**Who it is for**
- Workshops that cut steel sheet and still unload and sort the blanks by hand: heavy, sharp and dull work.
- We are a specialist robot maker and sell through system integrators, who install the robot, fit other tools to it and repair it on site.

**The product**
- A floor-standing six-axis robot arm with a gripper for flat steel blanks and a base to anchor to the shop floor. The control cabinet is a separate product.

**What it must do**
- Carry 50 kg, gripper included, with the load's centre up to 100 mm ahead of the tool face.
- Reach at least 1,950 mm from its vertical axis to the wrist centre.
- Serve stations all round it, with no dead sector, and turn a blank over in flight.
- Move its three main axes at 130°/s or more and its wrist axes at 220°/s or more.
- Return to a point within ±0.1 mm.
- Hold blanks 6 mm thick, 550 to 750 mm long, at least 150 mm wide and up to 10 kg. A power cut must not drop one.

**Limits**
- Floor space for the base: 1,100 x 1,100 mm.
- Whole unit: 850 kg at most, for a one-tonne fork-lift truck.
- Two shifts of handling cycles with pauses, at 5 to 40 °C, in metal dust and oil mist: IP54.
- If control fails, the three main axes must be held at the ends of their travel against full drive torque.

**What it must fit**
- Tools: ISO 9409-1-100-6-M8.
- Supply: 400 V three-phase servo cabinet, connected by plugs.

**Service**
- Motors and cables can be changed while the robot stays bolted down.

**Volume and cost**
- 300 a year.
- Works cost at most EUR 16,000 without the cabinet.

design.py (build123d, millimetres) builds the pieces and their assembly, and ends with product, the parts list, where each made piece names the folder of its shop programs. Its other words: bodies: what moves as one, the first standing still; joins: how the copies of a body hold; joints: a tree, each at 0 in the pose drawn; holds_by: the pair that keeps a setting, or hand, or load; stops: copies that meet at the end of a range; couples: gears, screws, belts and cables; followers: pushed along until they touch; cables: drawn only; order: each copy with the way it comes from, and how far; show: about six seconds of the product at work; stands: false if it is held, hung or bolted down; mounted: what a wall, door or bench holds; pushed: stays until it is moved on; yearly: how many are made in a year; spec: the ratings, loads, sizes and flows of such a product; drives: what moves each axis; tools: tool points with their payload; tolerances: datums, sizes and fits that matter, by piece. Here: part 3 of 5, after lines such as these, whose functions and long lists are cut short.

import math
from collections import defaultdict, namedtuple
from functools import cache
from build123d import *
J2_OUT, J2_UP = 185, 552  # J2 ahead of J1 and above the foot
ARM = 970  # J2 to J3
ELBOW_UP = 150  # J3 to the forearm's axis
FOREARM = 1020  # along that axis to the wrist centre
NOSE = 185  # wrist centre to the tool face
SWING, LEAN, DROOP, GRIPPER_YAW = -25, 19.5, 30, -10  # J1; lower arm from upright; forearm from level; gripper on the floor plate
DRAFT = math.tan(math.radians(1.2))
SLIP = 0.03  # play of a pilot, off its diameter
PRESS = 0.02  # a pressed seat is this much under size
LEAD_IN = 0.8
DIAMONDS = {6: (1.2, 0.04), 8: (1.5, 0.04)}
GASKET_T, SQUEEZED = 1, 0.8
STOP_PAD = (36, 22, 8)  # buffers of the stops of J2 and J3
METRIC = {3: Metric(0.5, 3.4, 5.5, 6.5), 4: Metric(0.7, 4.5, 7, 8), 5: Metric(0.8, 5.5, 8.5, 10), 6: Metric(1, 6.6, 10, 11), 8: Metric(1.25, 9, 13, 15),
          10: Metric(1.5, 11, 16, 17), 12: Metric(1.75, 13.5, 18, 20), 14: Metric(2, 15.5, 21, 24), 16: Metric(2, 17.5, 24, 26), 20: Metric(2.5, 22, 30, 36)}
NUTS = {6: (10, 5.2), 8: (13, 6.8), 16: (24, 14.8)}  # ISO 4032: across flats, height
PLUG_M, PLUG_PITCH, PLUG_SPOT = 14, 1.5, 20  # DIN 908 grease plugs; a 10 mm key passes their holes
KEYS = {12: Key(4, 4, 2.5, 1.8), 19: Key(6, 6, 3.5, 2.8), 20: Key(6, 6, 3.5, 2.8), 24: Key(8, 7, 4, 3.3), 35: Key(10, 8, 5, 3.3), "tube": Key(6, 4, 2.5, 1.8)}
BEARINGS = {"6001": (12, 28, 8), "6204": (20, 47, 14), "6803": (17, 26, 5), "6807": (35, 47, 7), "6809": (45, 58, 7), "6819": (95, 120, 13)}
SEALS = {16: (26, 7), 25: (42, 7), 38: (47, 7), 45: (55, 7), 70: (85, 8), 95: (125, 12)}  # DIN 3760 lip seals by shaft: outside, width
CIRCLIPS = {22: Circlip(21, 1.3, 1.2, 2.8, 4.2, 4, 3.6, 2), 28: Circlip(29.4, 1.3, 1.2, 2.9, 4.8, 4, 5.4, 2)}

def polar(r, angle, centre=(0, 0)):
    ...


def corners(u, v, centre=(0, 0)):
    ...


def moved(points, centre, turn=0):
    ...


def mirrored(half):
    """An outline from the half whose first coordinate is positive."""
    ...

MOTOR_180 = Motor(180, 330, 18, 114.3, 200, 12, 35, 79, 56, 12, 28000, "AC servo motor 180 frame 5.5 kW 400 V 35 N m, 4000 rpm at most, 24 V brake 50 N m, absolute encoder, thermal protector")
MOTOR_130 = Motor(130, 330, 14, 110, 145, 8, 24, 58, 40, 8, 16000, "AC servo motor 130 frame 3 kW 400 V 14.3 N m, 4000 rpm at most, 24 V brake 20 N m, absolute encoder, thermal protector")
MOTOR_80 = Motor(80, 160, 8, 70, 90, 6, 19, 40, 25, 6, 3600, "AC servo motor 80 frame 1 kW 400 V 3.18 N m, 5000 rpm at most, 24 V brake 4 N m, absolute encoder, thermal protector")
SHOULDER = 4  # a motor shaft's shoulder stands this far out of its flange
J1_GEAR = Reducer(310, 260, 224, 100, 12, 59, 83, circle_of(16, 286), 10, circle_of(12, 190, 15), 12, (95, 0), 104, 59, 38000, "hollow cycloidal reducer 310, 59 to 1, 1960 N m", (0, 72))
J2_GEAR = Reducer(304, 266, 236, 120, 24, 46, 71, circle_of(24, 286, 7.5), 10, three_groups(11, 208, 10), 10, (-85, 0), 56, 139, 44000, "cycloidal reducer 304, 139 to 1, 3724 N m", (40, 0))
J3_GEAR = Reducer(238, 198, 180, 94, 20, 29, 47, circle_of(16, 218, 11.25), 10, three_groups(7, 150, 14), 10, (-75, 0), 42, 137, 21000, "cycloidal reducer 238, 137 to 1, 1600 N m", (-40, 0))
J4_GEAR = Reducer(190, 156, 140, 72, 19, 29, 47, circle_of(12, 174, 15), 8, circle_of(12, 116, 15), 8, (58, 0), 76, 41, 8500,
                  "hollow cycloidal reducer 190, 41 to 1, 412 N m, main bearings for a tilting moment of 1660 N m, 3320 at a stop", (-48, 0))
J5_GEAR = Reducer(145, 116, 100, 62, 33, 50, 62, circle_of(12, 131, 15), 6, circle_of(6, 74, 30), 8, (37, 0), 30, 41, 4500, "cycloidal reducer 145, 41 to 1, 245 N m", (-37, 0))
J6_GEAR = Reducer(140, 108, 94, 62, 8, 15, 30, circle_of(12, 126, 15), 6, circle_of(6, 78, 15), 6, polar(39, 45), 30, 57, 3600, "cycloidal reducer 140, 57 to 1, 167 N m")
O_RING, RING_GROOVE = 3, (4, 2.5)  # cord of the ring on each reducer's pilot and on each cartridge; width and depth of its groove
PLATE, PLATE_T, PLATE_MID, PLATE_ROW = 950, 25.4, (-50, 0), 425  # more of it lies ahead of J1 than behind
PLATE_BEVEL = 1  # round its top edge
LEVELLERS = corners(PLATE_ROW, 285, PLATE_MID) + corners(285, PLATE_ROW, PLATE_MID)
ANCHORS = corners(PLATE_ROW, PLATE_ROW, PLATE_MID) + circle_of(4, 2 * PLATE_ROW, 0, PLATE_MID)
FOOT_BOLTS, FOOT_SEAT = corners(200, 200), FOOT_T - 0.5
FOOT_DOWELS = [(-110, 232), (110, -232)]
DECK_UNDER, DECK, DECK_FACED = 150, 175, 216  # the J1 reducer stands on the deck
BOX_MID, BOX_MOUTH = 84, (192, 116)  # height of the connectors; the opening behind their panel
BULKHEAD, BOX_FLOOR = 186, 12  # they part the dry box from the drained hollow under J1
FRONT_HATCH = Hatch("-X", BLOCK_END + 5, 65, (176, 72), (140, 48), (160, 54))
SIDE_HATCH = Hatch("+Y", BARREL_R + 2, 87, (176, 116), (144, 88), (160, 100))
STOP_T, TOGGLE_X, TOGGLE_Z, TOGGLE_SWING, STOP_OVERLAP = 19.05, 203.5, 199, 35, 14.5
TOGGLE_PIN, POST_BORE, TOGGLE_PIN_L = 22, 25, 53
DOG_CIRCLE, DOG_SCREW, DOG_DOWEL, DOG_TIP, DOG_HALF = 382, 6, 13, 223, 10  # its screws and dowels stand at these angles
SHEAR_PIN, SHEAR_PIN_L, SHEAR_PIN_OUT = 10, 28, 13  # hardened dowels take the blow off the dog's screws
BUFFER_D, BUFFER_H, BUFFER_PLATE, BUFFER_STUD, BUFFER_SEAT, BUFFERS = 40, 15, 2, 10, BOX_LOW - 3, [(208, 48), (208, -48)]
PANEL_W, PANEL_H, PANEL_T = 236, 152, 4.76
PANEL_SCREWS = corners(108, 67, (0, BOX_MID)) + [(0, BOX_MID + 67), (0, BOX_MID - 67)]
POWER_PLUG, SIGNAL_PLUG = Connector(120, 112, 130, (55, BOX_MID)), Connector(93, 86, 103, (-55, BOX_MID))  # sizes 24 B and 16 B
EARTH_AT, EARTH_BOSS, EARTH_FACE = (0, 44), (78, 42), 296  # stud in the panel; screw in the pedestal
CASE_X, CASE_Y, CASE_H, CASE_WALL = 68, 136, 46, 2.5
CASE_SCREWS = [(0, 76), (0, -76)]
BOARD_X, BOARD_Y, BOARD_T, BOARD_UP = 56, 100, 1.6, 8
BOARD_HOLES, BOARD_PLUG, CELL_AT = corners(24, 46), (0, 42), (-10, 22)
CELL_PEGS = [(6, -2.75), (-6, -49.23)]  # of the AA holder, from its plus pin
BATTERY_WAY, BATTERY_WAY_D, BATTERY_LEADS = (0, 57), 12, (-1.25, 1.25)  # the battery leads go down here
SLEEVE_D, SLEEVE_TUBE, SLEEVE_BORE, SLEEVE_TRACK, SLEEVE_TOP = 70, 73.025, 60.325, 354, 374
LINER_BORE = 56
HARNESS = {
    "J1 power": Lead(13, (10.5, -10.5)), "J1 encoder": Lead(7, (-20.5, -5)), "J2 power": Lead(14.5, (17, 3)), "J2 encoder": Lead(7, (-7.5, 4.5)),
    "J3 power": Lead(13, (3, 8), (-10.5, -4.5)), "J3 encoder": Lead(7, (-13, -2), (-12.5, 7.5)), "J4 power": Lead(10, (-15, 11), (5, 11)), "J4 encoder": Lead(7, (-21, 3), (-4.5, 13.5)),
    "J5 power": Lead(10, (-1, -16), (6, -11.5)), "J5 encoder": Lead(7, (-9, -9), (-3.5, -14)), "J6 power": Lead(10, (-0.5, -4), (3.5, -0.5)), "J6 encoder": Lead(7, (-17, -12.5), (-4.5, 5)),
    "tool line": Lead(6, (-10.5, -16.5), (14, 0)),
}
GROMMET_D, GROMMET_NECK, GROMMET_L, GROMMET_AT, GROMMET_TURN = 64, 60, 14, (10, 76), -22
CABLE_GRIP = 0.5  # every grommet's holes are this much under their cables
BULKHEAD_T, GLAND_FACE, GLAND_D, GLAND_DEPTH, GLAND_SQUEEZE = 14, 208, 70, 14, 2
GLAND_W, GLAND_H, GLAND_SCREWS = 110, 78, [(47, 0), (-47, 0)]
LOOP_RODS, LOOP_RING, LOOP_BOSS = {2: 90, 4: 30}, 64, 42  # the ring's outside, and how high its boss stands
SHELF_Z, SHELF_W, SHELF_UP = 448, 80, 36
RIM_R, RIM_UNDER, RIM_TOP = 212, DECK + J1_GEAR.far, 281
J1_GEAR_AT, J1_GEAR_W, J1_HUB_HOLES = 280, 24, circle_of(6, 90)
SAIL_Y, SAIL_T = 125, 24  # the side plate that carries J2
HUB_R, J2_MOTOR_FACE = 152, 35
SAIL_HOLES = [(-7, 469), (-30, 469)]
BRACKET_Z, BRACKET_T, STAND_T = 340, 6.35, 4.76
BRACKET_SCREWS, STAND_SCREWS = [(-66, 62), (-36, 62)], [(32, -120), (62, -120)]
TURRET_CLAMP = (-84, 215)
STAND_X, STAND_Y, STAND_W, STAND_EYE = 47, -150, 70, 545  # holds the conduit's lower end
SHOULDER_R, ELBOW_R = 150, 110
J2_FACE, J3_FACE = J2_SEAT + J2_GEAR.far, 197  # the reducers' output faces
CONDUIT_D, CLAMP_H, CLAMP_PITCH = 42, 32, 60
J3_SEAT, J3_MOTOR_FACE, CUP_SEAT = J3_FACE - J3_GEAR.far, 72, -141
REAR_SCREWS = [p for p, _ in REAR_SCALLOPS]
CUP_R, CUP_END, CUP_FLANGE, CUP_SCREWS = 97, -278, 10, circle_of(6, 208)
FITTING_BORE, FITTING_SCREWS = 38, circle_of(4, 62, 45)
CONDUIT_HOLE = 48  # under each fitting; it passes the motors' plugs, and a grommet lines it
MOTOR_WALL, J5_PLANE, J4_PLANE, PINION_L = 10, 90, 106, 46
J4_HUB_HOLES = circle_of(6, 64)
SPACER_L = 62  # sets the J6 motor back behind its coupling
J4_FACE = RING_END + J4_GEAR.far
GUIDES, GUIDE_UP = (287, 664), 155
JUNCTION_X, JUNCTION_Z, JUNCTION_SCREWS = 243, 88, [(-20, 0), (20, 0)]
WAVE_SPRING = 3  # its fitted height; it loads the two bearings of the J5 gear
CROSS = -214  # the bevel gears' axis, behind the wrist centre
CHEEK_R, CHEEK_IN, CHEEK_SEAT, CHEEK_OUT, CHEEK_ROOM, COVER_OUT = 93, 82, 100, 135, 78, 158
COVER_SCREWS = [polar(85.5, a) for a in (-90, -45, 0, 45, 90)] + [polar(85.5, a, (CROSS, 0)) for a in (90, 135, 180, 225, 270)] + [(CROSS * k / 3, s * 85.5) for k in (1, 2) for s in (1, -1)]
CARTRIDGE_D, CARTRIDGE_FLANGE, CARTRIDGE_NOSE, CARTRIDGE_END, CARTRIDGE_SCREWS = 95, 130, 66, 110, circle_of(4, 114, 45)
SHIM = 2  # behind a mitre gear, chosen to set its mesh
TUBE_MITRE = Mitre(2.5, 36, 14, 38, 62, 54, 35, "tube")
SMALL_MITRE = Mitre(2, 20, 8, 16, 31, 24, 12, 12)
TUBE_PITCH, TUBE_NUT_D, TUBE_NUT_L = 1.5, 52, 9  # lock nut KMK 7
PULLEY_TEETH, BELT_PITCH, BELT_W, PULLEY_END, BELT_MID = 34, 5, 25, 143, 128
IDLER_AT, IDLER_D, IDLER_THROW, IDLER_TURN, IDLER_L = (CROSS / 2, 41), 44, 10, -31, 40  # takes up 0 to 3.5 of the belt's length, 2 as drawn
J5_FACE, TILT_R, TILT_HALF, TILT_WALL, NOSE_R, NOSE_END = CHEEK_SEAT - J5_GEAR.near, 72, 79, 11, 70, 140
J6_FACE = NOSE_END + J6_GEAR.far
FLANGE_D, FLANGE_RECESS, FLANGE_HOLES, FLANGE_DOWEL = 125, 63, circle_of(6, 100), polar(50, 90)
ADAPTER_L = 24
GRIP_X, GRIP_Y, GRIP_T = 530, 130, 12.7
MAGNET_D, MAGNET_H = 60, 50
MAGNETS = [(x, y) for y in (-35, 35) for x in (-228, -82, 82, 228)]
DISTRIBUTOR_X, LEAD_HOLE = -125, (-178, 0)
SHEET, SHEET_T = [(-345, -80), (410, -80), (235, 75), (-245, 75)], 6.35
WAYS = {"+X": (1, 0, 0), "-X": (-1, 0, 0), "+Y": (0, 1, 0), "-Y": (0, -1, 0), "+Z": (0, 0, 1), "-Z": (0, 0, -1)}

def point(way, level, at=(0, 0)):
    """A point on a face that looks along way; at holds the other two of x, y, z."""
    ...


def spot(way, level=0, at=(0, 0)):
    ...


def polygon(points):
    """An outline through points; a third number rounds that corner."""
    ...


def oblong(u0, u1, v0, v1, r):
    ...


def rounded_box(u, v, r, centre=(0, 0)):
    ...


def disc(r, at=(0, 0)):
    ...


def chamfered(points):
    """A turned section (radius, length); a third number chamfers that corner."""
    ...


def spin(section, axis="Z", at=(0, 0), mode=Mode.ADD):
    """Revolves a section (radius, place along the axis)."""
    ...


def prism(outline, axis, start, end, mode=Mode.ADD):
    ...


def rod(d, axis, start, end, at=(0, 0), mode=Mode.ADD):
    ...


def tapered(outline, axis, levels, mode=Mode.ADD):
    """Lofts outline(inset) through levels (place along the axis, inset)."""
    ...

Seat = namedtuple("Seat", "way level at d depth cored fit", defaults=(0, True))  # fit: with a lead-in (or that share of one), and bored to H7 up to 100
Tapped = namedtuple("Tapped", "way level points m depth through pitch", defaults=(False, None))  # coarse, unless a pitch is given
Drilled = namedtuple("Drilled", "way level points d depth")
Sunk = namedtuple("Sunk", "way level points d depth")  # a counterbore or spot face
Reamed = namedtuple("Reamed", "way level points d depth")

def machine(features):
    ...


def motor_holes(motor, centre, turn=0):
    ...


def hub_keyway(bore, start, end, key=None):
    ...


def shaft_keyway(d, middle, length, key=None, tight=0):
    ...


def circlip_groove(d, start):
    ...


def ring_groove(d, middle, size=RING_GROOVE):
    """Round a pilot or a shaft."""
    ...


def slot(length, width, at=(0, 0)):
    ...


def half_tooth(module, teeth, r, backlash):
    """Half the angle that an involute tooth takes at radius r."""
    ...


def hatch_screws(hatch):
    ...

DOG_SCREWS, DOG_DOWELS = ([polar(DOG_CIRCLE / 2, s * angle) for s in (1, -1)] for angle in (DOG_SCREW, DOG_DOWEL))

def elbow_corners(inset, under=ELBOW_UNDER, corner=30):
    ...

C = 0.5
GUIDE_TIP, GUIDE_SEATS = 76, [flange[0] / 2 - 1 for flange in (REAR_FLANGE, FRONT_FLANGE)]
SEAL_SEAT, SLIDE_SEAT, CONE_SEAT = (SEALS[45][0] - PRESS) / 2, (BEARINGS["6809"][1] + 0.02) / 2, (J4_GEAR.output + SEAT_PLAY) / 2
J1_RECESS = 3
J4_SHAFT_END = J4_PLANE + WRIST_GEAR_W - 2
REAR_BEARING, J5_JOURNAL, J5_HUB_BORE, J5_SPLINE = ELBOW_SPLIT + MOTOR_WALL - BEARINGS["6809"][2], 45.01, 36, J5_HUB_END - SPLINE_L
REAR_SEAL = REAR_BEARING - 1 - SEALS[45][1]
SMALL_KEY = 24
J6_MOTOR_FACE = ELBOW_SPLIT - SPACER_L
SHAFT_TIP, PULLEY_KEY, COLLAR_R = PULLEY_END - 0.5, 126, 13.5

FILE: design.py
ADAPTER = [(18, -ADAPTER_L, C), (FLANGE_D / 2, -ADAPTER_L, 1), (FLANGE_D / 2, 0, 1), (FLANGE_RECESS / 2 - SLIP, 0), (FLANGE_RECESS / 2 - SLIP, 5, LEAD_IN), (18, 5, C)]
ADAPTER_CUTS = [Drilled("+Z", 0, FLANGE_HOLES, 9, ADAPTER_L), Reamed("+Z", 0, [FLANGE_DOWEL], 8, 13)]


def make_adapter():
    with BuildPart() as adapter:
        spin(chamfered(ADAPTER))
        machine(ADAPTER_CUTS)
    return adapter.part


TOGGLE_CLIP, PIVOT_RUNS, PIVOT_TIGHT = 3, TOGGLE_PIN / 2 - 0.05, POST_BORE / 2 + 0.02  # from the pin's end to its groove; its radius in the toggle and in the post

PIVOT_STEP = TOGGLE_CLIP + CIRCLIPS[TOGGLE_PIN].slot + STOP_T + 0.4  # this shoulder keeps the toggle off the cast post
PIVOT = [(0, 0), (PIVOT_RUNS, 0, 1), (PIVOT_RUNS, PIVOT_STEP), (PIVOT_TIGHT, PIVOT_STEP, C), (PIVOT_TIGHT, TOGGLE_PIN_L, 1), (0, TOGGLE_PIN_L)]


def make_toggle_pin():
    with BuildPart() as pin:
        spin(chamfered(PIVOT))
        circlip_groove(TOGGLE_PIN, TOGGLE_CLIP)
    return pin.part


SPACER_SQUARE, SPACER_END = 82.55, SPACER_L + MOTOR_WALL
SPACER_CUTS = [Seat("+Z", SPACER_END, (0, 0), 2 * SLIDE_SEAT, BEARINGS["6809"][2]),  # the bearing slides in, and the wave spring holds it on the shoulder
               Seat("+Z", REAR_BEARING - J6_MOTOR_FACE, (0, 0), 2 * SEAL_SEAT, REAR_BEARING - REAR_SEAL, 0, 0.5), Seat("+Z", REAR_SEAL - J6_MOTOR_FACE, (0, 0), 50, REAR_SEAL - J6_MOTOR_FACE - 4, 0, False),
               Seat("-Z", 0, (0, 0), MOTOR_80.pilot, 4), Drilled("-Z", 0, motor_holes(MOTOR_80, (0, 0)), 6.6, SPACER_L)]


def make_motor_spacer():
    with BuildPart() as spacer:
        Box(SPACER_SQUARE, SPACER_SQUARE, SPACER_L, align=(Align.CENTER, Align.CENTER, Align.MIN))
        rod(MOTOR_80.pilot - SLIP, "Z", SPACER_L, SPACER_END)
        machine(SPACER_CUTS)
    return spacer.part


# ================================================================ plate and sheet
FLOOR_PLATE_CUTS = [Tapped("+Z", PLATE_T, FOOT_BOLTS, 20, PLATE_T, True), Tapped("+Z", PLATE_T, LEVELLERS, 16, PLATE_T, True),
                    Drilled("+Z", PLATE_T, ANCHORS, 22, PLATE_T), Reamed("+Z", PLATE_T, FOOT_DOWELS, 12, PLATE_T + 2)]


def plate(outline, thickness, cuts=(), windows=()):
    with BuildPart() as part:
        prism(polygon(outline), "Z", 0, thickness)
        for window in windows:
            prism(polygon(window), "Z", 0, thickness, Mode.SUBTRACT)
        machine(cuts)
    return part.part


FLOOR_PLATE = rounded_box(PLATE, PLATE, 8, PLATE_MID)


def make_floor_plate():
    with BuildPart() as floor:
        prism(polygon(FLOOR_PLATE), "Z", 0, PLATE_T)
        chamfer(floor.faces().sort_by(Axis.Z)[-1].edges(), PLATE_BEVEL)
        machine(FLOOR_PLATE_CUTS)
    return floor.part


def socket_holes(plug):
    return corners(16, plug.screws / 2)


PANEL, PANEL_WINDOWS = rounded_box(PANEL_W, PANEL_H, 8, (0, BOX_MID)), [rounded_box(35, plug.cut, 3, plug.at) for plug in (POWER_PLUG, SIGNAL_PLUG)]
SOCKET_SCREWS = [q for plug in (POWER_PLUG, SIGNAL_PLUG) for q in moved(socket_holes(plug), plug.at)]
PANEL_CUTS = [Drilled("+Z", PANEL_T, PANEL_SCREWS, 5.5, PANEL_T), Tapped("+Z", PANEL_T, SOCKET_SCREWS, 4, PANEL_T, True), Tapped("+Z", PANEL_T, [EARTH_AT], 6, PANEL_T, True)]


def make_connector_panel():
    return plate(PANEL, PANEL_T, PANEL_CUTS, PANEL_WINDOWS)


GLAND_PLATE = rounded_box(GLAND_W, GLAND_H, 30)
GLAND_CUTS = [Drilled("+Z", PANEL_T, [(0, 0)], GROMMET_NECK, PANEL_T), Drilled("+Z", PANEL_T, GLAND_SCREWS, 6.6, PANEL_T)]


def make_gland_plate():
    return plate(GLAND_PLATE, PANEL_T, GLAND_CUTS)


def hatch_outline(hatch):
    return rounded_box(*hatch.plate, 8, (0, hatch.mid))


def hatch_holes(hatch):
    return Drilled("+Z", PANEL_T, hatch_screws(hatch), 5.5, PANEL_T)


def make_front_hatch():
    return plate(hatch_outline(FRONT_HATCH), PANEL_T, [hatch_holes(FRONT_HATCH)])


def make_side_hatch():
    return plate(hatch_outline(SIDE_HATCH), PANEL_T, [hatch_holes(SIDE_HATCH)])


BRACKET = [(-22, 50, 6), (-22, 165, 20), (-62, 200, 10), (-62, 260, 6), (-106, 260, 6), (-106, 170, 10), (-80, 145, 10), (-80, 50, 6)]
TURRET_CLAMP_SCREWS = [(TURRET_CLAMP[0], TURRET_CLAMP[1] + s * CLAMP_PITCH / 2) for s in (1, -1)]
BRACKET_CUTS = [Drilled("+Z", BRACKET_T, BRACKET_SCREWS, 9, BRACKET_T), Tapped("+Z", BRACKET_T, TURRET_CLAMP_SCREWS, 6, BRACKET_T, True)]


def make_clamp_bracket():
    return plate(BRACKET, BRACKET_T, BRACKET_CUTS)


STAND_FOOT, STAND_BEND, STAND_UP = 46, 5, STAND_EYE - BRACKET_Z
STAND_HIGH = STAND_UP + 40
STAND_HOLES = moved(STAND_SCREWS, (-STAND_X, -STAND_Y))
STAND_CUTS = [Drilled("+Z", STAND_T, STAND_HOLES, 9, STAND_T), Drilled("-Y", 0, [(0, STAND_UP)], CONDUIT_HOLE, STAND_T), Tapped("-Y", 0, moved(FITTING_SCREWS, (0, STAND_UP)), 5, STAND_T, True)]


def angle_section(foot, high):
    return polygon([(0, 0, STAND_BEND + STAND_T), (foot, 0), (foot, STAND_T), (STAND_T, STAND_T, STAND_BEND), (STAND_T, high), (0, high)])


def make_conduit_stand():
    with BuildPart() as stand:
        prism(angle_section(STAND_FOOT, STAND_HIGH), "X", -STAND_W / 2, STAND_W / 2)
        machine(STAND_CUTS)
    return stand.part


SHELF_OUT = SAIL_Y - SAIL_T
SHELF_END, SHELF_R = SHELF_OUT + SHELF_W / 2, SHELF_W / 2 - 2
SHELF_HOLES = [(-x, z - SHELF_Z) for x, z in SAIL_HOLES]
SHELF_CUTS = [Drilled("+Z", STAND_T, [(0, SHELF_OUT)], GROMMET_NECK, STAND_T), Drilled("-Y", 0, SHELF_HOLES, 9, STAND_T)]


def make_cable_shelf():  # on the inside of the turret's side plate; it holds the moving end of the J1 cables
    with BuildPart() as shelf:
        prism(angle_section(SHELF_END, SHELF_UP), "X", -SHELF_W / 2, SHELF_W / 2)
        fillet(shelf.faces().sort_by(Axis.Y)[-1].edges().filter_by(Axis.Z), SHELF_R)
        machine(SHELF_CUTS)
    return shelf.part


DOG_SIDE = [(DOG_TIP, DOG_HALF, 2), (201, DOG_HALF, 2), (199.5, 33, 180), (193, 57, 4), (174, 51, 4)]
DOG = [*DOG_SIDE, (186.5, 0, 180), *[(x, -y, r) for x, y, r in DOG_SIDE[::-1]]]
DOG_HOLES = [Drilled("+Z", STOP_T, DOG_SCREWS, 11, STOP_T), Drilled("+Z", STOP_T, DOG_DOWELS, SHEAR_PIN, STOP_T)]  # the dowel holes are reamed together with the turret's, and the two pieces stay a pair


def make_stop_dog():
    return plate(DOG, STOP_T, DOG_HOLES)


# The toggle about its pin, from its faces as they lie at the end of its swing: the shoe flat on a buffer, the head flat against the dog.
BUFFER_BELOW, DOG_BELOW, DOG_PAST = TOGGLE_Z - BUFFER_SEAT - BUFFER_H, RIM_UNDER - STOP_T - TOGGLE_Z, DOG_HALF + 2
SHOE = moved([(-27, -BUFFER_BELOW), (BUFFERS[0][1] + 12, -BUFFER_BELOW)], (0, 0), TOGGLE_SWING)
HEAD = moved([(-DOG_PAST, DOG_BELOW - 2.5), (-DOG_PAST, DOG_BELOW + STOP_OVERLAP)], (0, 0), -TOGGLE_SWING)
TOGGLE = mirrored([(*SHOE[0], 8), (*SHOE[1], 2), (SHOE[1][0] - 4, SHOE[1][1] + 6, 3), (23, 2, 10), (*HEAD[0], 4), (*HEAD[1], 1.5)])
TOGGLE_BORE = Reamed("+Z", STOP_T, [(0, 0)], TOGGLE_PIN, STOP_T + 2)


def make_stop_toggle():  # its shoe is the heavier end, so it stands up again by itself
    return plate(TOGGLE, STOP_T, [TOGGLE_BORE])


GRIPPER_PLATE = rounded_box(GRIP_X, GRIP_Y, 10)
DISTRIBUTOR_SCREWS = moved(JUNCTION_SCREWS, (DISTRIBUTOR_X, 0))
LEAD_HOLE_D = 20
GRIPPER_CUTS = [Drilled("+Z", GRIP_T, FLANGE_HOLES, 9, GRIP_T), Drilled("+Z", GRIP_T, MAGNETS, 6.6, GRIP_T), Drilled("+Z", GRIP_T, [LEAD_HOLE], LEAD_HOLE_D, GRIP_T), Tapped("+Z", GRIP_T, DISTRIBUTOR_SCREWS, 4, GRIP_T, True)]


def make_gripper_plate():
    return plate(GRIPPER_PLATE, GRIP_T, GRIPPER_CUTS)


CASE_EAR, CASE_END = 3, CASE_SCREWS[0][1] + 7


def make_battery_case():
    with BuildPart() as case:
        outline = lambda i: polygon(rounded_box(CASE_X - 2 * i, CASE_Y - 2 * i, 7 - i))
        tapered(outline, "Z", [(0, 0), (CASE_H, CASE_H * DRAFT)])
        fillet(case.faces().sort_by(Axis.Z)[-1].edges(), 3)
        prism(oblong(-8, 8, -CASE_END, CASE_END, 5), "Z", 0, CASE_EAR)
        tapered(outline, "Z", [(0, CASE_WALL), (CASE_H - CASE_WALL, CASE_WALL + (CASE_H - CASE_WALL) * DRAFT)], Mode.SUBTRACT)
        fillet(case.edges().filter_by_position(Axis.Z, CASE_H - CASE_WALL - 0.01, CASE_H - CASE_WALL + 0.01), 1)
        machine([Drilled("+Z", CASE_EAR, CASE_SCREWS, 4.5, CASE_EAR)])
    return case.part


# Flat gaskets under the covers. Outline and window are corners, or a diameter.
Gasket = namedtuple("Gasket", "outline window holes d")
WRIST_GASKET = Gasket(*[rounded_box(2 * r - CROSS, 2 * r, r - 1, (CROSS / 2, 0)) for r in (CHEEK_R - 1, CHEEK_ROOM)], COVER_SCREWS, 5.5)
REAR_GASKET = Gasket(elbow_corners(2.5), elbow_corners(22), REAR_SCREWS, 6.6)
MOTOR_GASKET = Gasket(2 * ELBOW_R, 188, CUP_SCREWS, 5.5)
PANEL_GASKET = Gasket(PANEL, rounded_box(*BOX_MOUTH, 12, (0, BOX_MID)), PANEL_SCREWS, 5.5)
BATTERY_GASKET = Gasket(rounded_box(CASE_X + 4, 2 * CASE_END, 7), rounded_box(CASE_X - 6, CASE_Y - 6, 4), CASE_SCREWS, 4.5)


def gasket(sizes):
    with BuildPart() as part:
        for shape, mode in ((sizes.outline, Mode.ADD), (sizes.window, Mode.SUBTRACT)):
            prism(polygon(shape) if isinstance(shape, list) else disc(shape / 2), "Z", 0, GASKET_T, mode)
        machine([Drilled("+Z", GASKET_T, sizes.holes, sizes.d, GASKET_T)])
    return part.part


def make_wrist_gasket():
    return gasket(WRIST_GASKET)


def make_rear_gasket():
    return gasket(REAR_GASKET)


def make_motor_gasket():
    return gasket(MOTOR_GASKET)


def make_panel_gasket():
    return gasket(PANEL_GASKET)


def make_battery_gasket():
    return gasket(BATTERY_GASKET)


def make_battery_board():
    return plate(rounded_box(BOARD_X, BOARD_Y, 0), BOARD_T, [Drilled("+Z", BOARD_T, BOARD_HOLES, 3.2, BOARD_T), Drilled("+Z", BOARD_T, moved(CELL_PEGS, CELL_AT), 2.64, BOARD_T)])


# ================================================================ bought pieces
@cache
def turned(*section):
    with BuildPart() as part:
        spin(chamfered(list(section)))
    return part.part


def ring(bore, outside, width):
    return turned((bore / 2, 0), (outside / 2, 0), (outside / 2, width), (bore / 2, width))


def hexagon(flats):
    return polygon([polar(flats / math.sqrt(3), 60 * k) for k in range(6)])


@cache
def make_screw(m, length):
    with BuildPart() as screw:
        spin(chamfered([(0, -length), (m / 2, -length, min(0.1 * m, 0.6)), (m / 2, 0), (METRIC[m].head / 2, 0), (METRIC[m].head / 2, m, 0.1 * m), (0, m)]))
        prism(hexagon({3: 2.5, 4: 3, 5: 4, 6: 5, 8: 6, 10: 8, 12: 10, 20: 17}[m]), "Z", 0.45 * m, m, Mode.SUBTRACT)
    return screw.part


@cache
def make_leveller():
    with BuildPart() as bolt:
        spin(chamfered([(0, -70), (8, -70, 0.6), (8, 0), (0, 0)]))
        prism(hexagon(24), "Z", 0, 10)
    return bolt.part


@cache
def make_lock_nut(m):
    flats, high = NUTS[m]
    with BuildPart() as nut:
        prism(hexagon(flats), "Z", 0, high)
        rod(m, "Z", 0, high, mode=Mode.SUBTRACT)
    return nut.part


def make_dowel(d, length):
    return turned((0, 0), (d / 2, 0, d / 10), (d / 2, length, d / 10), (0, length))


def make_diamond_pin(d, length):
    """Its lower half is round and over size, and is pressed into an H7 hole. The upper half bears on two lands along y, and leaves play along x."""
    land, under = DIAMONDS[d]
    shank, r, half = (d + PRESS) / 2, (d - under) / 2, length / 2
    with BuildPart() as pin:
        spin(chamfered([(0, 0), (shank, 0, d / 10), (shank, half), (r, half), (r, length, d / 10), (0, length)]))
        edge = math.sqrt(r**2 - (land / 2) ** 2)
        for s in (1, -1):
            prism(polygon([(s * x, y) for x, y in ((land / 2, -edge), (0.35 * d, 0), (land / 2, edge), (d, d), (d, -d))]), "Z", half, length, Mode.SUBTRACT)
    return pin.part


@cache
def make_key(size, length):
    with BuildPart() as key:
        prism(slot(length, KEYS[size].w), "Z", 0, KEYS[size].h)
    return key.part


def race(size):
    bore, outside, _ = BEARINGS[size]
    return bore + (outside - bore) * 0.32


def ball_track(size, play):
    """Where the rings of a bearing meet."""
    r, high, width = race(size) / 2 + play, (BEARINGS[size][1] - BEARINGS[size][0]) / 8, BEARINGS[size][2]
    low, top = 0.3 * width - play, 0.7 * width + play
    return [(r, 0), (r, low), (r + high, low), (r + high, top), (r, top), (r, width)]


def make_inner_ring(size):
    bore, _, width = BEARINGS[size]
    return turned((bore / 2, 0), *ball_track(size, 0), (bore / 2, width))


def make_outer_ring(size):
    _, outside, width = BEARINGS[size]
    return turned((outside / 2, 0), (outside / 2, width), *ball_track(size, 0.03)[::-1])


def round_cord(bore, cord):
    with BuildPart() as seal:
        Torus((bore + cord) / 2, cord / 2)
    return seal.part


def make_o_ring(pilot):
    return round_cord(pilot - 5, O_RING)


def make_shaft_seal(d):
    """Open toward the grease, at its low end."""
    r, R, w = d / 2, SEALS[d][0] / 2, SEALS[d][1]
    return turned((r, 1), (r + 1.5, 1), (r + 2, w - 2), (R - 1.5, w - 2), (R - 1.5, 0), (R, 0), (R, w), (r + 1, w), (r, 3))


def make_circlip(d):
    c = CIRCLIPS[d]
    inner, across = c.groove / 2, (c.gap + c.wide) / 2
    with BuildPart() as clip:
        with BuildSketch() as flat:
            with Locations((0, 0.2 * c.back)):
                Circle(inner + 0.8 * c.back)  # the ring thins toward its lugs
            with Locations((-across, -0.6 * inner), (across, -0.6 * inner)):
                Rectangle(c.wide, inner + c.lug, align=(Align.CENTER, Align.MAX))
            Circle(inner + c.lug, mode=Mode.INTERSECT)
            Circle(inner, mode=Mode.SUBTRACT)
            Rectangle(c.gap, inner + 2 * c.lug, align=(Align.CENTER, Align.MAX), mode=Mode.SUBTRACT)
            fillet(flat.vertices(), 0.15 * c.back)
            down = math.sqrt((inner + c.lug - c.hole) ** 2 - across**2)
            with Locations((-across, -down), (across, -down)):
                Circle(c.hole / 2, mode=Mode.SUBTRACT)
        extrude(amount=c.t)
    return clip.part


def make_bore_circlip(d):
    c = CIRCLIPS[d]
    outer, across = c.groove / 2, (c.gap + c.wide) / 2
    with BuildPart() as clip:
        with BuildSketch() as flat:
            Circle(outer + 1)
            with Locations((0, -0.2 * c.back)):
                Circle(outer - 0.8 * c.back, mode=Mode.SUBTRACT)  # the ring thins toward its lugs
            Rectangle(c.gap + 2 * c.wide, outer, align=(Align.CENTER, Align.MAX))
            Circle(outer, mode=Mode.INTERSECT)
            Circle(outer - c.lug, mode=Mode.SUBTRACT)
            Rectangle(c.gap, 2 * outer, align=(Align.CENTER, Align.MAX), mode=Mode.SUBTRACT)
            fillet(flat.vertices(), 0.15 * c.back)
            down = math.sqrt((outer - c.lug + c.hole) ** 2 - across**2)
            with Locations((-across, -down), (across, -down)):
                Circle(c.hole / 2, mode=Mode.SUBTRACT)
        extrude(amount=c.t)
    return clip.part


def make_shaft_nut():
    with BuildPart() as nut:
        r, R = TUBE_MITRE.bore / 2, TUBE_NUT_D / 2
        spin(chamfered([(r, 0), (R - 4, 0), (R, 2), (R, TUBE_NUT_L, C), (r, TUBE_NUT_L)]))
        with PolarLocations(R, 4):  # for a hook spanner
            Box(4, 5, 2 * TUBE_NUT_L, mode=Mode.SUBTRACT)
    return nut.part


def o_ring_at(gear):
    return gear.near - 7 if gear is J5_GEAR else gear.far + 7


def reducer_case(gear):
    with BuildPart() as case:
        bore, r = gear.output / 2 + 0.02, (gear.pilot - SLIP) / 2
        back = [] if gear.far == gear.length else [(r, gear.far), (r, gear.length - 3, 1)]
        end = gear.length - 3 * bool(back)
        spin(chamfered([(bore, gear.nose), (r, gear.nose, 1), (r, gear.near), (gear.flange / 2, gear.near, C), (gear.flange / 2, gear.far, C), *back, (bore, end),
                        (bore, gear.far - 2.95), (bore + 2, gear.far - 2.95), (bore + 2, gear.near + 2.95), (bore, gear.near + 2.95)]))
        ring_groove(gear.pilot, o_ring_at(gear))
        machine([Drilled("+Z", gear.far, gear.case_holes, METRIC[gear.case_screw].clear, gear.far - gear.near)])
        if gear is J5_GEAR:  # the belt runs over these heads
            machine([Sunk("+Z", gear.far, gear.case_holes, 11, J5_CASE_SINK)])
    return case.part


J5_SINK, J5_CASE_SINK = 11, 6


def output_thread(gear):
    return Tapped("-Z", 0, gear.output_holes, gear.output_screw, 2.25 * gear.output_screw)


def dowel_of(gear):
    return 6 if gear.flange < 200 else 8


def reducer_output(gear):
    with BuildPart() as carrier:
        r, bore = (gear.output - SLIP) / 2, gear.bore / 2 + 0.02
        spin(chamfered([(bore, 0), (r, 0, 1), (r, gear.near + 3), (r + 2, gear.near + 3), (r + 2, gear.far - 3), (r, gear.far - 3), (r, gear.length), (bore, gear.length),
                        (bore, 48.05), (bore + 2, 48.05), (bore + 2, 39.95), (bore, 39.95)]))
        if gear is J5_GEAR:  # screwed from the input side, right through
            machine([Sunk("+Z", gear.length, gear.output_holes, 14, J5_SINK), Drilled("+Z", gear.length, gear.output_holes, 9, gear.length)])
        else:
            machine([output_thread(gear)])
        machine([Reamed("-Z", 0, [gear.dowel], dowel_of(gear), 9 if dowel_of(gear) == 6 else 13)])
        if gear is J5_GEAR:  # sealed toward the belt: grease goes in along the input, across the discs and back
            machine([Drilled("-Z", 0, [(-bore, 0), gear.way], 10, gear.near + 2)])
            rod(8, "X", gear.way[0], -bore, (0, gear.near - 4), Mode.SUBTRACT)
        elif gear.way:
            machine([Drilled("-Z", 0, [gear.way], 10, gear.length)])
    return carrier.part


DRAW_SEAT = 27
INPUT_END = {"J1": J1_GEAR_AT + J1_RECESS - DECK, "J2": J2_FACE - J2_MOTOR_FACE - SHOULDER, "J3": J3_FACE - J3_MOTOR_FACE - SHOULDER, "J4": J4_FACE - J4_SHAFT_END,
             "J5": SHAFT_TIP - J5_FACE, "J6": J6_FACE - SMALL_MITRE.front - 0.5}
INPUT_THREADS = {"J1": Tapped("+Z", INPUT_END["J1"], J1_HUB_HOLES, 6, 14), "J4": Tapped("+Z", INPUT_END["J4"], J4_HUB_HOLES, 4, 11),
                 "J5": Tapped("+Z", INPUT_END["J5"], [(0, 0)], 6, 15), "J6": Tapped("+Z", INPUT_END["J6"], [(0, 0)], 4, 12)}
GEARS = {"J1": J1_GEAR, "J2": J2_GEAR, "J3": J3_GEAR, "J4": J4_GEAR, "J5": J5_GEAR, "J6": J6_GEAR}
MOTORS = {"J1": MOTOR_130, "J2": MOTOR_180, "J3": MOTOR_130, "J4": MOTOR_80, "J5": MOTOR_80, "J6": MOTOR_80}


def reducer_input(axis):
    gear, motor, end = GEARS[axis], MOTORS[axis], INPUT_END[axis]
    r = (gear.bore - SLIP) / 2
    collar = [(r, 40), (r + 2, 40), (r + 2, 48), (r, 48)]
    with BuildPart() as shaft:
        if axis in ("J1", "J4"):  # hollow
            bore = 38 if axis == "J1" else 26
            spin([(bore, 10), (r, 10), *collar, (r, end), (bore, end)])
        elif axis in ("J2", "J3"):  # takes the motor's shaft and a draw bolt
            floor, hole = end - motor.reach + SHOULDER - 1, METRIC[motor.end_screw].clear / 2
            spin(chamfered([(hole, DRAW_SEAT), (r, DRAW_SEAT), *collar, (r, end), (motor.shaft / 2, end, LEAD_IN), (motor.shaft / 2, floor), (hole, floor)]))
            hub_keyway(motor.shaft, floor, end)
        elif axis == "J5":
            spin([(0, 10), (r, 10), *collar, (r, CARTRIDGE_END - J5_FACE), (10, CARTRIDGE_END - J5_FACE), (10, end), (0, end)])
            shaft_keyway(20, PULLEY_KEY - J5_FACE, 20)
        else:
            back = J6_FACE - SMALL_MITRE.back - SHIM
            seat = back - BEARINGS["6204"][2]
            spin([(0, 10), (r, 10), *collar, (r, gear.length), (COLLAR_R, gear.length), (COLLAR_R, seat), (10, seat), (10, back - 0.5), (6, back - 0.5), (6, end), (0, end)])
            shaft_keyway(12, J6_FACE - SMALL_KEY, 10)
        if axis in INPUT_THREADS:
            machine([INPUT_THREADS[axis]])
    return shaft.part


BRAKE_FROM, ENCODER_FROM = 0.62, 0.86  # of a motor's length


def motor_outline(motor):
    """Square, with a flute at each corner for the screw and its driver."""
    h, f = motor.frame / 2, motor.pcd / 2 / math.sqrt(2) - METRIC[motor.screw].head / 2 - 1.5
    return polygon([(*p, r) for a in range(0, 360, 90) for p, r in zip(moved([(h, f), (f, f), (f, h)], (0, 0), a), (3, 5, 3))])


def motor_plug(motor, which):
    """Where the power (1) or encoder (-1) cable enters its plug, from the shaft's side."""
    return 0.57 * motor.frame, which * 0.1 * motor.frame, -motor.length * (BRAKE_FROM + 0.05 if which > 0 else ENCODER_FROM + 0.01)


def add_plug(motor, which):
    _, y, z = motor_plug(motor, which)
    prism(oblong(0.3 * motor.frame, 0.64 * motor.frame, y - 0.085 * motor.frame, y + 0.085 * motor.frame, 2), "Z", z - 0.11 * motor.length, z)


@cache
def motor_stator(motor):
    with BuildPart() as stator:
        h = motor.frame / 2
        prism(oblong(-h, h, -h, h, 0), "Z", -motor.flange, 0)
        rod(motor.pcd + 1.55 * METRIC[motor.screw].head, "Z", -motor.flange, 0, mode=Mode.INTERSECT)
        rod(motor.pilot - SLIP, "Z", 0, 3)
        prism(motor_outline(motor), "Z", -BRAKE_FROM * motor.length, -motor.flange)
        if motor.frame > 100:  # cooling ribs
            with PolarLocations(h, 4):
                with GridLocations(0, 0.07 * motor.frame, 1, 7):
                    with Locations((0, 0, -motor.flange - 8)):
                        Box(8, 0.035 * motor.frame, BRAKE_FROM * motor.length - motor.flange - 16, align=(Align.CENTER, Align.CENTER, Align.MAX), mode=Mode.SUBTRACT)
        rod(motor.shaft + 6, "Z", -motor.length, 3, mode=Mode.SUBTRACT)
        rod(0.56 * motor.frame + 1, "Z", -0.55 * motor.length - 0.05, -motor.flange - 9.95, mode=Mode.SUBTRACT)
        machine([Drilled("+Z", 0, motor_holes(motor, (0, 0)), METRIC[motor.screw].clear, motor.flange)])
    return stator.part


@cache
def motor_brake(motor):
    with BuildPart() as brake:
        prism(motor_outline(motor), "Z", -ENCODER_FROM * motor.length, -BRAKE_FROM * motor.length)
        chamfer(brake.faces().sort_by(Axis.Z)[-1].edges(), 1)
        add_plug(motor, 1)
        rod(motor.shaft + 7, "Z", -motor.length, 0, mode=Mode.SUBTRACT)
        rod(0.6 * motor.frame + 2, "Z", -0.7 * motor.length - 0.3, -0.67 * motor.length + 0.3, mode=Mode.SUBTRACT)
    return brake.part


@cache
def motor_encoder(motor):
    with BuildPart() as encoder:
        h, start = 0.37 * motor.frame, -ENCODER_FROM * motor.length
        prism(oblong(-h, h, -h, h, 0.2 * motor.frame), "Z", -motor.length, start)
        fillet(encoder.faces().sort_by(Axis.Z)[0].edges(), 0.05 * motor.frame)
        add_plug(motor, -1)
        rod(0.45 * motor.frame, "Z", start - 0.07 * motor.length, start, mode=Mode.SUBTRACT)
    return encoder.part


def key_middle(motor):
    return (motor.reach + SHOULDER) / 2


def shaft_thread(motor):
    return Tapped("+Z", motor.reach, [(0, 0)], motor.end_screw, 3 * motor.end_screw)


@cache
def motor_rotor(motor):
    with BuildPart() as rotor:
        rod(motor.shaft + 5.96, "Z", -0.9 * motor.length, SHOULDER)
        spin(chamfered([(0, SHOULDER), (motor.shaft / 2, SHOULDER), (motor.shaft / 2, motor.reach, C), (0, motor.reach)]))
        rod(0.56 * motor.frame, "Z", -0.55 * motor.length, -motor.flange - 10)  # magnets
        rod(0.6 * motor.frame, "Z", -0.7 * motor.length, -0.67 * motor.length)  # brake disc
        rod(0.4 * motor.frame, "Z", -0.91 * motor.length, -0.9 * motor.length)  # code disc
        shaft_keyway(motor.shaft, key_middle(motor), motor.key, tight=PRESS)
        machine([shaft_thread(motor)])
    return rotor.part


@cache
def make_mitre(gear, gap_first=False):
    """A mitre gear whose pitch cone has its apex at the origin."""
    m, q = gear.module, math.sqrt(0.5)
    far = m * gear.teeth * q
    near, virtual = far - gear.face, gear.teeth / q
    on_cone = lambda length, h: ((length + h * length / far) * q, (length - h * length / far) * q)
    heel = on_cone(far, -3 * m)
    with BuildPart() as mitre:
        spin([(gear.bore / 2, gear.front), (near / q - gear.front, gear.front), on_cone(near, m), on_cone(far, m), heel, (gear.hub / 2, heel[1]), (gear.hub / 2, gear.back), (gear.bore / 2, gear.back)])
        rv = m * virtual / 2
        flank = [((math.pi / virtual - half_tooth(m, virtual, rv + h, 0.25)) * (rv + h), h) for h in (-1.25 * m, -0.5 * m, 0, 0.5 * m, 1.15 * m)]
        gap = polygon([(-w, h) for w, h in flank[::-1]] + flank)
        ends = [Plane((length * q, 0, length * q), x_dir=(0, 1, 0), z_dir=(-q, 0, -q)) * gap.transform_geometry(Matrix([[length / far, 0, 0, 0], [0, length / far, 0, 0], [0, 0, 1, 0]])) for length in (near - 0.5, far + 1)]
        cutter = Solid.make_loft([end.outer_wire() for end in ends], True)
        with PolarLocations(0, gear.teeth, 0 if gap_first else 180 / gear.teeth):
            add(cutter, mode=Mode.SUBTRACT)
        hub_keyway(gear.bore, 0, gear.back, gear.key)
    return mitre.part


PULLEY_R = PULLEY_TEETH * BELT_PITCH / (2 * math.pi)
PULLEY_RIM, BELT_TEETH, BELT_BACK = PULLEY_R - 0.57, 120, 1.2
BELT_PHASE = math.degrees(CROSS % BELT_PITCH / PULLEY_R)  # the front pulley leads the rear one by this


@cache
def make_pulley():
    with BuildPart() as pulley:
        a, b = BELT_MID - BELT_W / 2 - 0.5, BELT_MID + BELT_W / 2 + 0.5
        spin([(10, CARTRIDGE_END), (COLLAR_R, CARTRIDGE_END), (COLLAR_R, CARTRIDGE_END + 3), (19, CARTRIDGE_END + 3), (19, a - 1.5), (30, a - 1.5), (30, a), (PULLEY_RIM, a),
              (PULLEY_RIM, b), (30, b), (30, b + 1.5), (19, b + 1.5), (19, PULLEY_END), (10, PULLEY_END)])
        with BuildSketch(Plane.XY.offset(a)):
            with PolarLocations(PULLEY_RIM - 0.45, PULLEY_TEETH, 90 + 180 / PULLEY_TEETH):
                Circle(1.75)
        extrude(amount=b - a, mode=Mode.SUBTRACT)
        hub_keyway(20, CARTRIDGE_END, PULLEY_END)
    return pulley.part


@cache
def make_belt():
    """Round two pulleys, at the origin and on the cross axis, and under the tensioner's roller."""
    rear, roller, under = (CROSS, 0), polar(IDLER_THROW, IDLER_TURN, IDLER_AT), IDLER_D / 2 + BELT_BACK + 0.02
    down, up = (math.degrees(math.asin((PULLEY_R + under) / math.dist(p, roller)) - math.atan2(roller[1], abs(roller[0] - p[0]))) for p in (rear, (0, 0)))

    def course(h):
        """The line h outside the pitch line."""
        arcs = [[(*polar(r, a, centre), 0) for a in angles] for centre, r, angles in ((rear, PULLEY_R + h, (270, 180, 90 - down)), (roller, under - h, (270 - down, 270, 270 + up)), ((0, 0), PULLEY_R + h, (90 + up, 0, -90)))]
        return [edge for arc, after in zip(arcs, arcs[1:] + arcs[:1]) for edge in (Edge.make_three_point_arc(*arc), Edge.make_line(arc[-1], after[0]))]

    runs = course(0)
    pitch = sum(run.length for run in runs) / BELT_TEETH

    def along(s, h):
        for run in runs:
            if s < run.length:
                return run @ (s / run.length) + Vector(0, 0, 1).cross(run % (s / run.length)) * h
            s -= run.length

    inside = [along((k + 0.5) * pitch + u, h) for k in range(BELT_TEETH) for u, h in ((-1.5, -0.53), (-0.7, -2.4), (0.7, -2.4), (1.5, -0.53))]
    with BuildPart() as belt:
        prism(Face(Wire(course(BELT_BACK)), [Wire.make_polygon(inside)]), "Z", BELT_MID - BELT_W / 2, BELT_MID + BELT_W / 2)
    return belt.part

@cache
def make_tensioner_hub():
    """An eccentric on a round foot, about its screw; a key in its socket turns it."""
    with BuildPart() as hub:
        rod(20, "Z", 0, 13)
        spin([(0, 13), (16, 13), (16, 24), (18, 24), (18, 30), (16, 30), (16, IDLER_L), (0, IDLER_L)], at=(IDLER_THROW, 0))
        machine([Drilled("+Z", IDLER_L, [(0, 0)], 6.6, IDLER_L)])
        prism(hexagon(6).translate((IDLER_THROW + 8, 0, 0)), "Z", IDLER_L - 8, IDLER_L, Mode.SUBTRACT)
    return hub.part


def make_tensioner_roller():
    low, high = BELT_MID - CHEEK_SEAT - BELT_W / 2 - 1, BELT_MID - CHEEK_SEAT + BELT_W / 2 + 1
    return turned((16.03, low), (IDLER_D / 2, low, C), (IDLER_D / 2, high, C), (16.03, high), (16.03, 30.05), (18.03, 30.05), (18.03, 23.95), (16.03, 23.95))


def make_wave_spring():
    return ring(52, 2 * SLIDE_SEAT, WAVE_SPRING)


def make_stop_pad():
    return plate(rounded_box(*STOP_PAD[:2], 2), STOP_PAD[2])


def make_buffer():
    return turned((0, BUFFER_PLATE), (BUFFER_D / 2, BUFFER_PLATE), (BUFFER_D / 2, BUFFER_H, 1), (0, BUFFER_H))


def make_buffer_stud():
    return turned((0, -BUFFER_STUD), (4, -BUFFER_STUD, 0.6), (4, 0), (BUFFER_D / 2, 0), (BUFFER_D / 2, BUFFER_PLATE), (0, BUFFER_PLATE))


def make_rod(length):
    return turned((0, -length), (4, -length, 0.6), (4, 0), (0, 0))


LOOP_THREAD = Tapped("+Z", LOOP_BOSS, [(0, 0)], 8, 12.5, True)


@cache
def make_loop_guide():
    with BuildPart() as guide:
        spin([(LINER_BORE / 2, -4, 1.9), (LOOP_RING / 2, -4, 1), (LOOP_RING / 2, 4, 1), (LINER_BORE / 2, 4, 1.9)], "X")
        rod(16, "Z", LINER_BORE / 2 + 0.5, LOOP_BOSS)
        machine([LOOP_THREAD])
    return guide.part


@cache
def make_set_screw():
    with BuildPart() as screw:
        spin(chamfered([(0, -8), (3, -8, 0.6), (3, 0), (0, 0)]))
        prism(hexagon(3), "Z", -2.4, 0, Mode.SUBTRACT)
    return screw.part


@cache
def make_clamp_foot():
    with BuildPart() as foot:
        prism(oblong(-16, 16, -40, 40, 5), "Z", 0, CLAMP_H)
        rod(CONDUIT_D + 1, "X", -16, 16, (0, CLAMP_H), Mode.SUBTRACT)
        machine([Drilled("+Z", CLAMP_H, [(0, CLAMP_PITCH / 2), (0, -CLAMP_PITCH / 2)], 6.6, CLAMP_H)])
    return foot.part


CLAMP_EAR = CLAMP_H + 10


@cache
def make_clamp_cap():
    with BuildPart() as cap:
        rod(CONDUIT_D + 16, "X", -16, 16, (0, CLAMP_H))
        split(bisect_by=Plane.XY.offset(CLAMP_H))
        prism(oblong(-16, 16, -40, 40, 5), "Z", CLAMP_H, CLAMP_EAR)
        rod(CONDUIT_D + 1, "X", -16, 16, (0, CLAMP_H), Mode.SUBTRACT)
        holes = [(0, CLAMP_PITCH / 2), (0, -CLAMP_PITCH / 2)]
        machine([Sunk("+Z", CLAMP_EAR + 20, holes, 11, 20), Drilled("+Z", CLAMP_EAR, holes, 6.6, 10)])
    return cap.part


FITTING_L, FITTING_T, FITTING_STOP = 36, 5, 8
RIM_D, RIM_T, RIM_SEAT, LINING = 53, 2.5, 2, 9  # the grommet's rim is squeezed in a recess of the fitting; its body goes this far into the hole


@cache
def make_fitting():
    with BuildPart() as fitting:
        spin(chamfered([(FITTING_BORE / 2, RIM_SEAT), (RIM_D / 2 + 0.5, RIM_SEAT), (RIM_D / 2 + 0.5, 0), (37, 0), (37, FITTING_T), (25.5, FITTING_T), (25.5, FITTING_L, 1.5),
                        (CONDUIT_D / 2 + 0.5, FITTING_L), (CONDUIT_D / 2 + 0.5, FITTING_STOP), (FITTING_BORE / 2, FITTING_STOP)]))
        machine([Drilled("+Z", FITTING_T, FITTING_SCREWS, 5.5, FITTING_T)])
    return fitting.part


INSERT = 14  # the contacts stand this far behind the socket's flange


def make_socket(size):
    half = size.hood / 2
    with BuildPart() as socket:
        prism(oblong(-21.5, 21.5, -half - 10, half + 10, 4), "Z", 0, 4)
        prism(oblong(-21, 21, -half, half, 4), "Z", 4, 28)
        prism(oblong(-16, 16, 4 - size.cut / 2, size.cut / 2 - 4, 2), "Z", -INSERT, 0)
        for end in (1, -1):  # a locking lever: two hooked cheeks on pegs, and the grip between them
            cheek = polygon([(end * (half - u), z, r) for u, z, r in ((38, 9, 4), (8, 9, 6), (0, 28, 4), (-14, 32, 1), (-14, 46, 1), (34, 46, 4), (34, 37, 2), (15, 37, 5), (15, 20, 5), (38, 20, 4))])
            for side in (1, -1):
                prism(cheek, "X", side * 21.5, side * 23.5)
                rod(8, "X", side * 20, side * 25, (end * (half - 32), 14.5))
            prism(polygon(rounded_box(3, 12, 0, (end * (half + 12.5), 39))), "X", -21.5, 21.5)
        machine([Drilled("+Z", 4, socket_holes(size), 4.5, 4)])
    return socket.part


def make_plug(size):
    half = size.hood / 2
    with BuildPart() as plug:
        tapered(lambda i: oblong(-21 + i / 4, 21 - i / 4, -half + 1.5 * i, half - 1.5 * i, 6), "Z", [(28, 0), (62, 0), (100, 14)])
        prism(hexagon(30), "Z", 100, 108)
        spin([(0, 108), (14, 108), (14, 122, 6), (0, 122)])
    return plug.part


JUNCTION_H = 26


@cache
def make_junction_box():
    with BuildPart() as box:
        prism(oblong(-27, 27, -19, 19, 5), "Z", 0, JUNCTION_H)
        fillet(box.faces().sort_by(Axis.Z)[-1].edges(), 2)
        machine([Sunk("+Z", JUNCTION_H, JUNCTION_SCREWS, 8, JUNCTION_H - 8), Drilled("+Z", 8, JUNCTION_SCREWS, 4.5, 8)])
    return box.part


@cache
def make_line_guide():
    with BuildPart() as guide:
        rod(8, "Z", GUIDE_TIP, GUIDE_UP - 8)
        rod(24, "X", -4.5, 4.5, (0, GUIDE_UP))
        rod(12, "X", -5, 5, (0, GUIDE_UP), Mode.SUBTRACT)
    return guide.part


MAGNET_THREAD = Tapped("+Z", 0, [(0, 0)], 6, 14)


@cache
def make_magnet():
    with BuildPart() as magnet:
        r = MAGNET_D / 2
        spin(chamfered([(0, -MAGNET_H), (15, -MAGNET_H), (15, 0.5 - MAGNET_H), (r - 4, 0.5 - MAGNET_H), (r - 4, -MAGNET_H), (r, -MAGNET_H, C), (r, 0, 1), (0, 0)]))
        machine([MAGNET_THREAD])
    return magnet.part


def make_workpiece():
    return plate([(*p, 5) for p in SHEET], SHEET_T)


@cache
def make_grease_plug():
    with BuildPart() as plug:
        spin(chamfered([(0, -12), (PLUG_M / 2, -12, 0.6), (PLUG_M / 2, 0), (9.5, 0), (9.5, 3, C), (0, 3)]))
        prism(hexagon(6), "Z", -2, 4, Mode.SUBTRACT)
    return plug.part


@cache
def make_cable_grommet():
    with BuildPart() as grommet:
        r, neck, groove, end = GROMMET_D / 2 + 0.2, GROMMET_NECK / 2 + 0.2, STAND_T / 2, GROMMET_L / 2
        spin(chamfered([(0, -end), (r, -end, 1), (r, -groove), (neck, -groove), (neck, groove), (r, groove), (r, end, 1), (0, end)]))
        machine([Drilled("+Z", end, [lead.in_j1], lead.d - CABLE_GRIP, GROMMET_L) for lead in HARNESS.values()])
    return grommet.part


GLAND_ENDS = (BULKHEAD - GLAND_FACE - 2, 6)


def make_bulkhead_grommet():  # about the gland plate's face; its two necks line the bulkhead and the plate
    with BuildPart() as grommet:
        r, neck, (low, high) = GLAND_D / 2 + 0.2, GROMMET_NECK / 2, GLAND_ENDS
        spin(chamfered([(0, low), (neck, low, 1), (neck, -GLAND_DEPTH), (r, -GLAND_DEPTH, C), (r, GLAND_SQUEEZE, C), (neck, GLAND_SQUEEZE), (neck, high, 1), (0, high)]))
        machine([Drilled("+Z", high, [lead.in_j1], lead.d - CABLE_GRIP, high - low) for lead in HARNESS.values()])
    return grommet.part


def make_conduit_grommet():
    with BuildPart() as grommet:
        r, R = FITTING_BORE / 2 + 0.6, CONDUIT_HOLE / 2 + 0.3
        spin(chamfered([(0, -LINING), (R, -LINING, 1), (R, 0), (RIM_D / 2, 0), (RIM_D / 2, RIM_T), (r, RIM_T), (r, FITTING_STOP), (0, FITTING_STOP)]))
        machine([Drilled("+Z", FITTING_STOP, [lead.in_conduit], lead.d - CABLE_GRIP, FITTING_STOP + LINING) for lead in HARNESS.values() if lead.in_conduit])
    return grommet.part


def make_sleeve_liner():
    return turned((LINER_BORE / 2, DECK_UNDER - 2, 1), (SLEEVE_BORE / 2, DECK_UNDER - 2, C), (SLEEVE_BORE / 2, SLEEVE_TOP), (SLEEVE_D / 2 - 1, SLEEVE_TOP), (SLEEVE_D / 2 - 1, SLEEVE_TOP + 4, 1), (LINER_BORE / 2, SLEEVE_TOP + 4, 2.5))


CLIP_T, CLIP_EYE = 1.5, (10, 4.5)


@cache
def make_line_clip():
    with BuildPart() as clip:
        prism(oblong(-6, 6, -5.5, CLIP_EYE[0], 0), "Z", 0, CLIP_T)
        rod(2 * CLIP_EYE[1], "X", -6, 6, CLIP_EYE)
        rod(6, "X", -6, 6, CLIP_EYE, Mode.SUBTRACT)
        machine([Drilled("+Z", CLIP_T, [(0, 0)], 5.3, CLIP_T)])
    return clip.part


def make_lead_grommet():
    with BuildPart() as grommet:
        rod(BATTERY_WAY_D + 0.3, "Z", -10, 0)
        machine([Drilled("+Z", 0, [(x, 0) for x in BATTERY_LEADS], 2, 10)])
    return grommet.part


def make_gland():
    with BuildPart() as gland:
        prism(hexagon(15), "Z", 0, 5)
        spin([(3.3, -8), (6, -8), (6, 5), (7.5, 5), (7.5, 20, 3), (3.3, 20)])
        rod(6.6, "Z", 0, 5, mode=Mode.SUBTRACT)
    return gland.part


STANDOFF_THREAD = Tapped("+Z", BOARD_UP, [(0, 0)], 3, 5.5, True)


@cache
def make_standoff():
    with BuildPart() as standoff:
        prism(hexagon(5.5), "Z", 0, BOARD_UP)
        rod(3, "Z", -6, 0)
        machine([STANDOFF_THREAD])
    return standoff.part


# ================================================================ where everything sits, and the order of assembly
J3_POSE, J5_POSE = DROOP - LEAN, 90 - DROOP
FLOOR = Location()
BASE = Pos(0, 0, PLATE_T)
TURRET = BASE * Rot(0, 0, 180 + SWING)
LOWER = TURRET * Pos(J2_OUT, 0, J2_UP) * Rot(0, LEAN - 90, 0)
ELBOW = LOWER * Pos(ARM, 0, 0) * Rot(0, 90 + J3_POSE, 0)
FORE = ELBOW * Pos(0, 0, ELBOW_UP)
WRIST = FORE * Pos(FOREARM, 0, 0)
TILT = WRIST * Rot(0, J5_POSE, 0)
GRIP = Pos((TILT * Pos(NOSE, 0, 0)).position) * Rot(0, 0, GRIPPER_YAW)  # on the tool face, z up
SHAFTS = FORE * spot("+X")  # z along the forearm

PLACES, BODIES, JOINS = defaultdict(list), defaultdict(list), []


def put(piece, body, *places):
    """Notes copies of a piece on a body, and gives their names."""
    names = [f"{piece}-{len(PLACES[piece]) + k + 1}" for k in range(len(places))]
    PLACES[piece] += places
    BODIES[body] += names
    return names


def where(frame, *xyz):
    return [round(v, 3) for v in (frame * Pos(*xyz)).position]


def heading(frame, way="+Z"):
    return [round(v, 6) for v in (frame * Pos(*WAYS.get(way, way))).position - frame.position]


def step(copies, frame, way, travel):
    return {"put": copies, "from": heading(frame, way), "travel": travel}


def fit(piece, body, place, way="+Z", travel=60):
    """One copy, that comes from way in its own frame."""
    return step(put(piece, body, place), place, way, travel)


def by_path(fitted, frame, *moves):
    """The same step in several moves, each a way and a travel, from its place outward."""
    return {"put": fitted["put"], "path": [[travel * v for v in heading(frame, way)] for way, travel in moves]}


def bench(name, steps, frame, way, travel):
    """Steps that are done aside, and the step that brings the group in."""
    return [{"group": name, "steps": steps}, step(["@" + name], frame, way, travel)]


def screws(m, length, body, frame, way, level, points):
    return step(put(f"Screw M{m}x{length}", body, *[frame * spot(way, level, p) for p in points]), frame, way, length + 2)


def flange_screws(length, way, level, points):
    """Each is laid in from the side, between the two flanges of the forearm tube."""
    names = screws(8, length, "forearm", SHAFTS, way, level, points)["put"]
    return [{"put": [name], "path": [heading(SHAFTS, tuple(Vector(WAYS[way]) * (length + 2))), heading(SHAFTS, (*p, 0))]} for name, p in zip(names, points)]


def dowels(d, length, body, frame, way, level, points, into):
    """Pins that stand half out of a face of into."""
    pins = put(f"Dowel {d}x{length}", body, *[frame * spot(way, level, p) * Pos(0, 0, -length / 2) for p in points])
    JOINS.extend([pin, into, "press"] for pin in pins)
    return step(pins, frame, way, length)


def diamond_pin(d, length, body, frame, way, level, at, into, centre=(0, 0)):
    """Stands half out of a face of into, with its play toward centre."""
    origin = point(way, level, at)
    pin = fit(f"Diamond pin {d}x{length}", body, frame * Plane(origin, x_dir=origin - point(way, level, centre), z_dir=WAYS[way]).location * Pos(0, 0, -length / 2), travel=length)
    JOINS.append([pin["put"][0], into, "press"])
    return pin


def key(body, frame, d, middle, length, size=None):
    k = KEYS[size or d]
    return fit(f"Key {k.w}x{k.h}x{length}", body, frame * Plane((d / 2 - k.shaft, 0, middle), x_dir=(0, 0, 1), z_dir=(1, 0, 0)).location, "+Z", 12)


END_WASHERS = {4: (16, 1.5, 12), 6: (25, 2, 16), 8: (30, 3, 25)}  # outside, thickness, usual screw length


def end_screw(m, body, frame, way, level, length=None):
    outside, t, usual = END_WASHERS[m]
    place = frame * spot(way, level)
    return [fit(f"End washer {m}", body, place, travel=35), screws(m, length or usual, body, place, "+Z", t, [(0, 0)])]


def bearing(size, inner, outer, place, way, travel=90, seat=None, held="press"):
    """seat: the copy that holds its outer ring."""
    rings = put(f"Bearing {size} inner ring", inner, place) + put(f"Bearing {size} outer ring", outer, place)
    JOINS.extend([[rings[1], seat, held]] * bool(seat))
    return step(rings, place, way, travel)


def motor(axis, body, place, plugs, phase=0):
    """The four parts of a servo motor, and the key in its shaft."""
    m, case, rotor = MOTORS[axis], place * Rot(0, 0, plugs), place * Rot(0, 0, phase)
    parts = [c for part in ("stator", "brake", "encoder") for c in put(f"Motor {m.frame} {part}", body, case)] + put(f"Motor {m.frame} rotor", axis + " rotor", rotor)
    CASES[axis], ROTORS[axis], DRIVEN_BY[axis] = case, rotor, [parts[0], parts[-1]]
    keyed = key(axis + " rotor", rotor, m.shaft, key_middle(m), m.key)
    JOINS.append([keyed["put"][0], parts[-1], "press"])
    return [{"put": parts}, keyed]


def motor_screws(axis, body, length):
    m = MOTORS[axis]
    return screws(m.screw, length, body, CASES[axis], "-Z", -m.flange, motor_holes(m, (0, 0)))


def reducer(axis, case, output, shaft):
    """Case, output and input of a reducer, each as (body, place), and its O-ring."""
    parts = [c for part, (body, place) in (("case", case), ("output", output), ("input", shaft)) for c in put(f"{axis} reducer {part}", body, place)]
    seal = put(f"O-ring {GEARS[axis].pilot - 5}x{O_RING}", case[0], case[1] * Pos(0, 0, o_ring_at(GEARS[axis])))
    return [{"put": parts}, step(seal, case[1], "-Z" if axis == "J5" else "+Z", 60)]


def case_screws(axis, body, place, length, holes=None):
    gear = GEARS[axis]
    way, level = ("+Z", gear.far - J5_CASE_SINK) if axis == "J5" else ("-Z", gear.near)
    return screws(gear.case_screw, length, body, place, way, level, holes or gear.case_holes)


def clamp(body, place, length):
    halves = put("Conduit clamp foot", body, place) + put("Conduit clamp cap", body, place)
    return [step(halves, place, "+Z", 40), screws(6, length, body, place, "+Z", CLAMP_EAR, [(0, CLAMP_PITCH / 2), (0, -CLAMP_PITCH / 2)])]
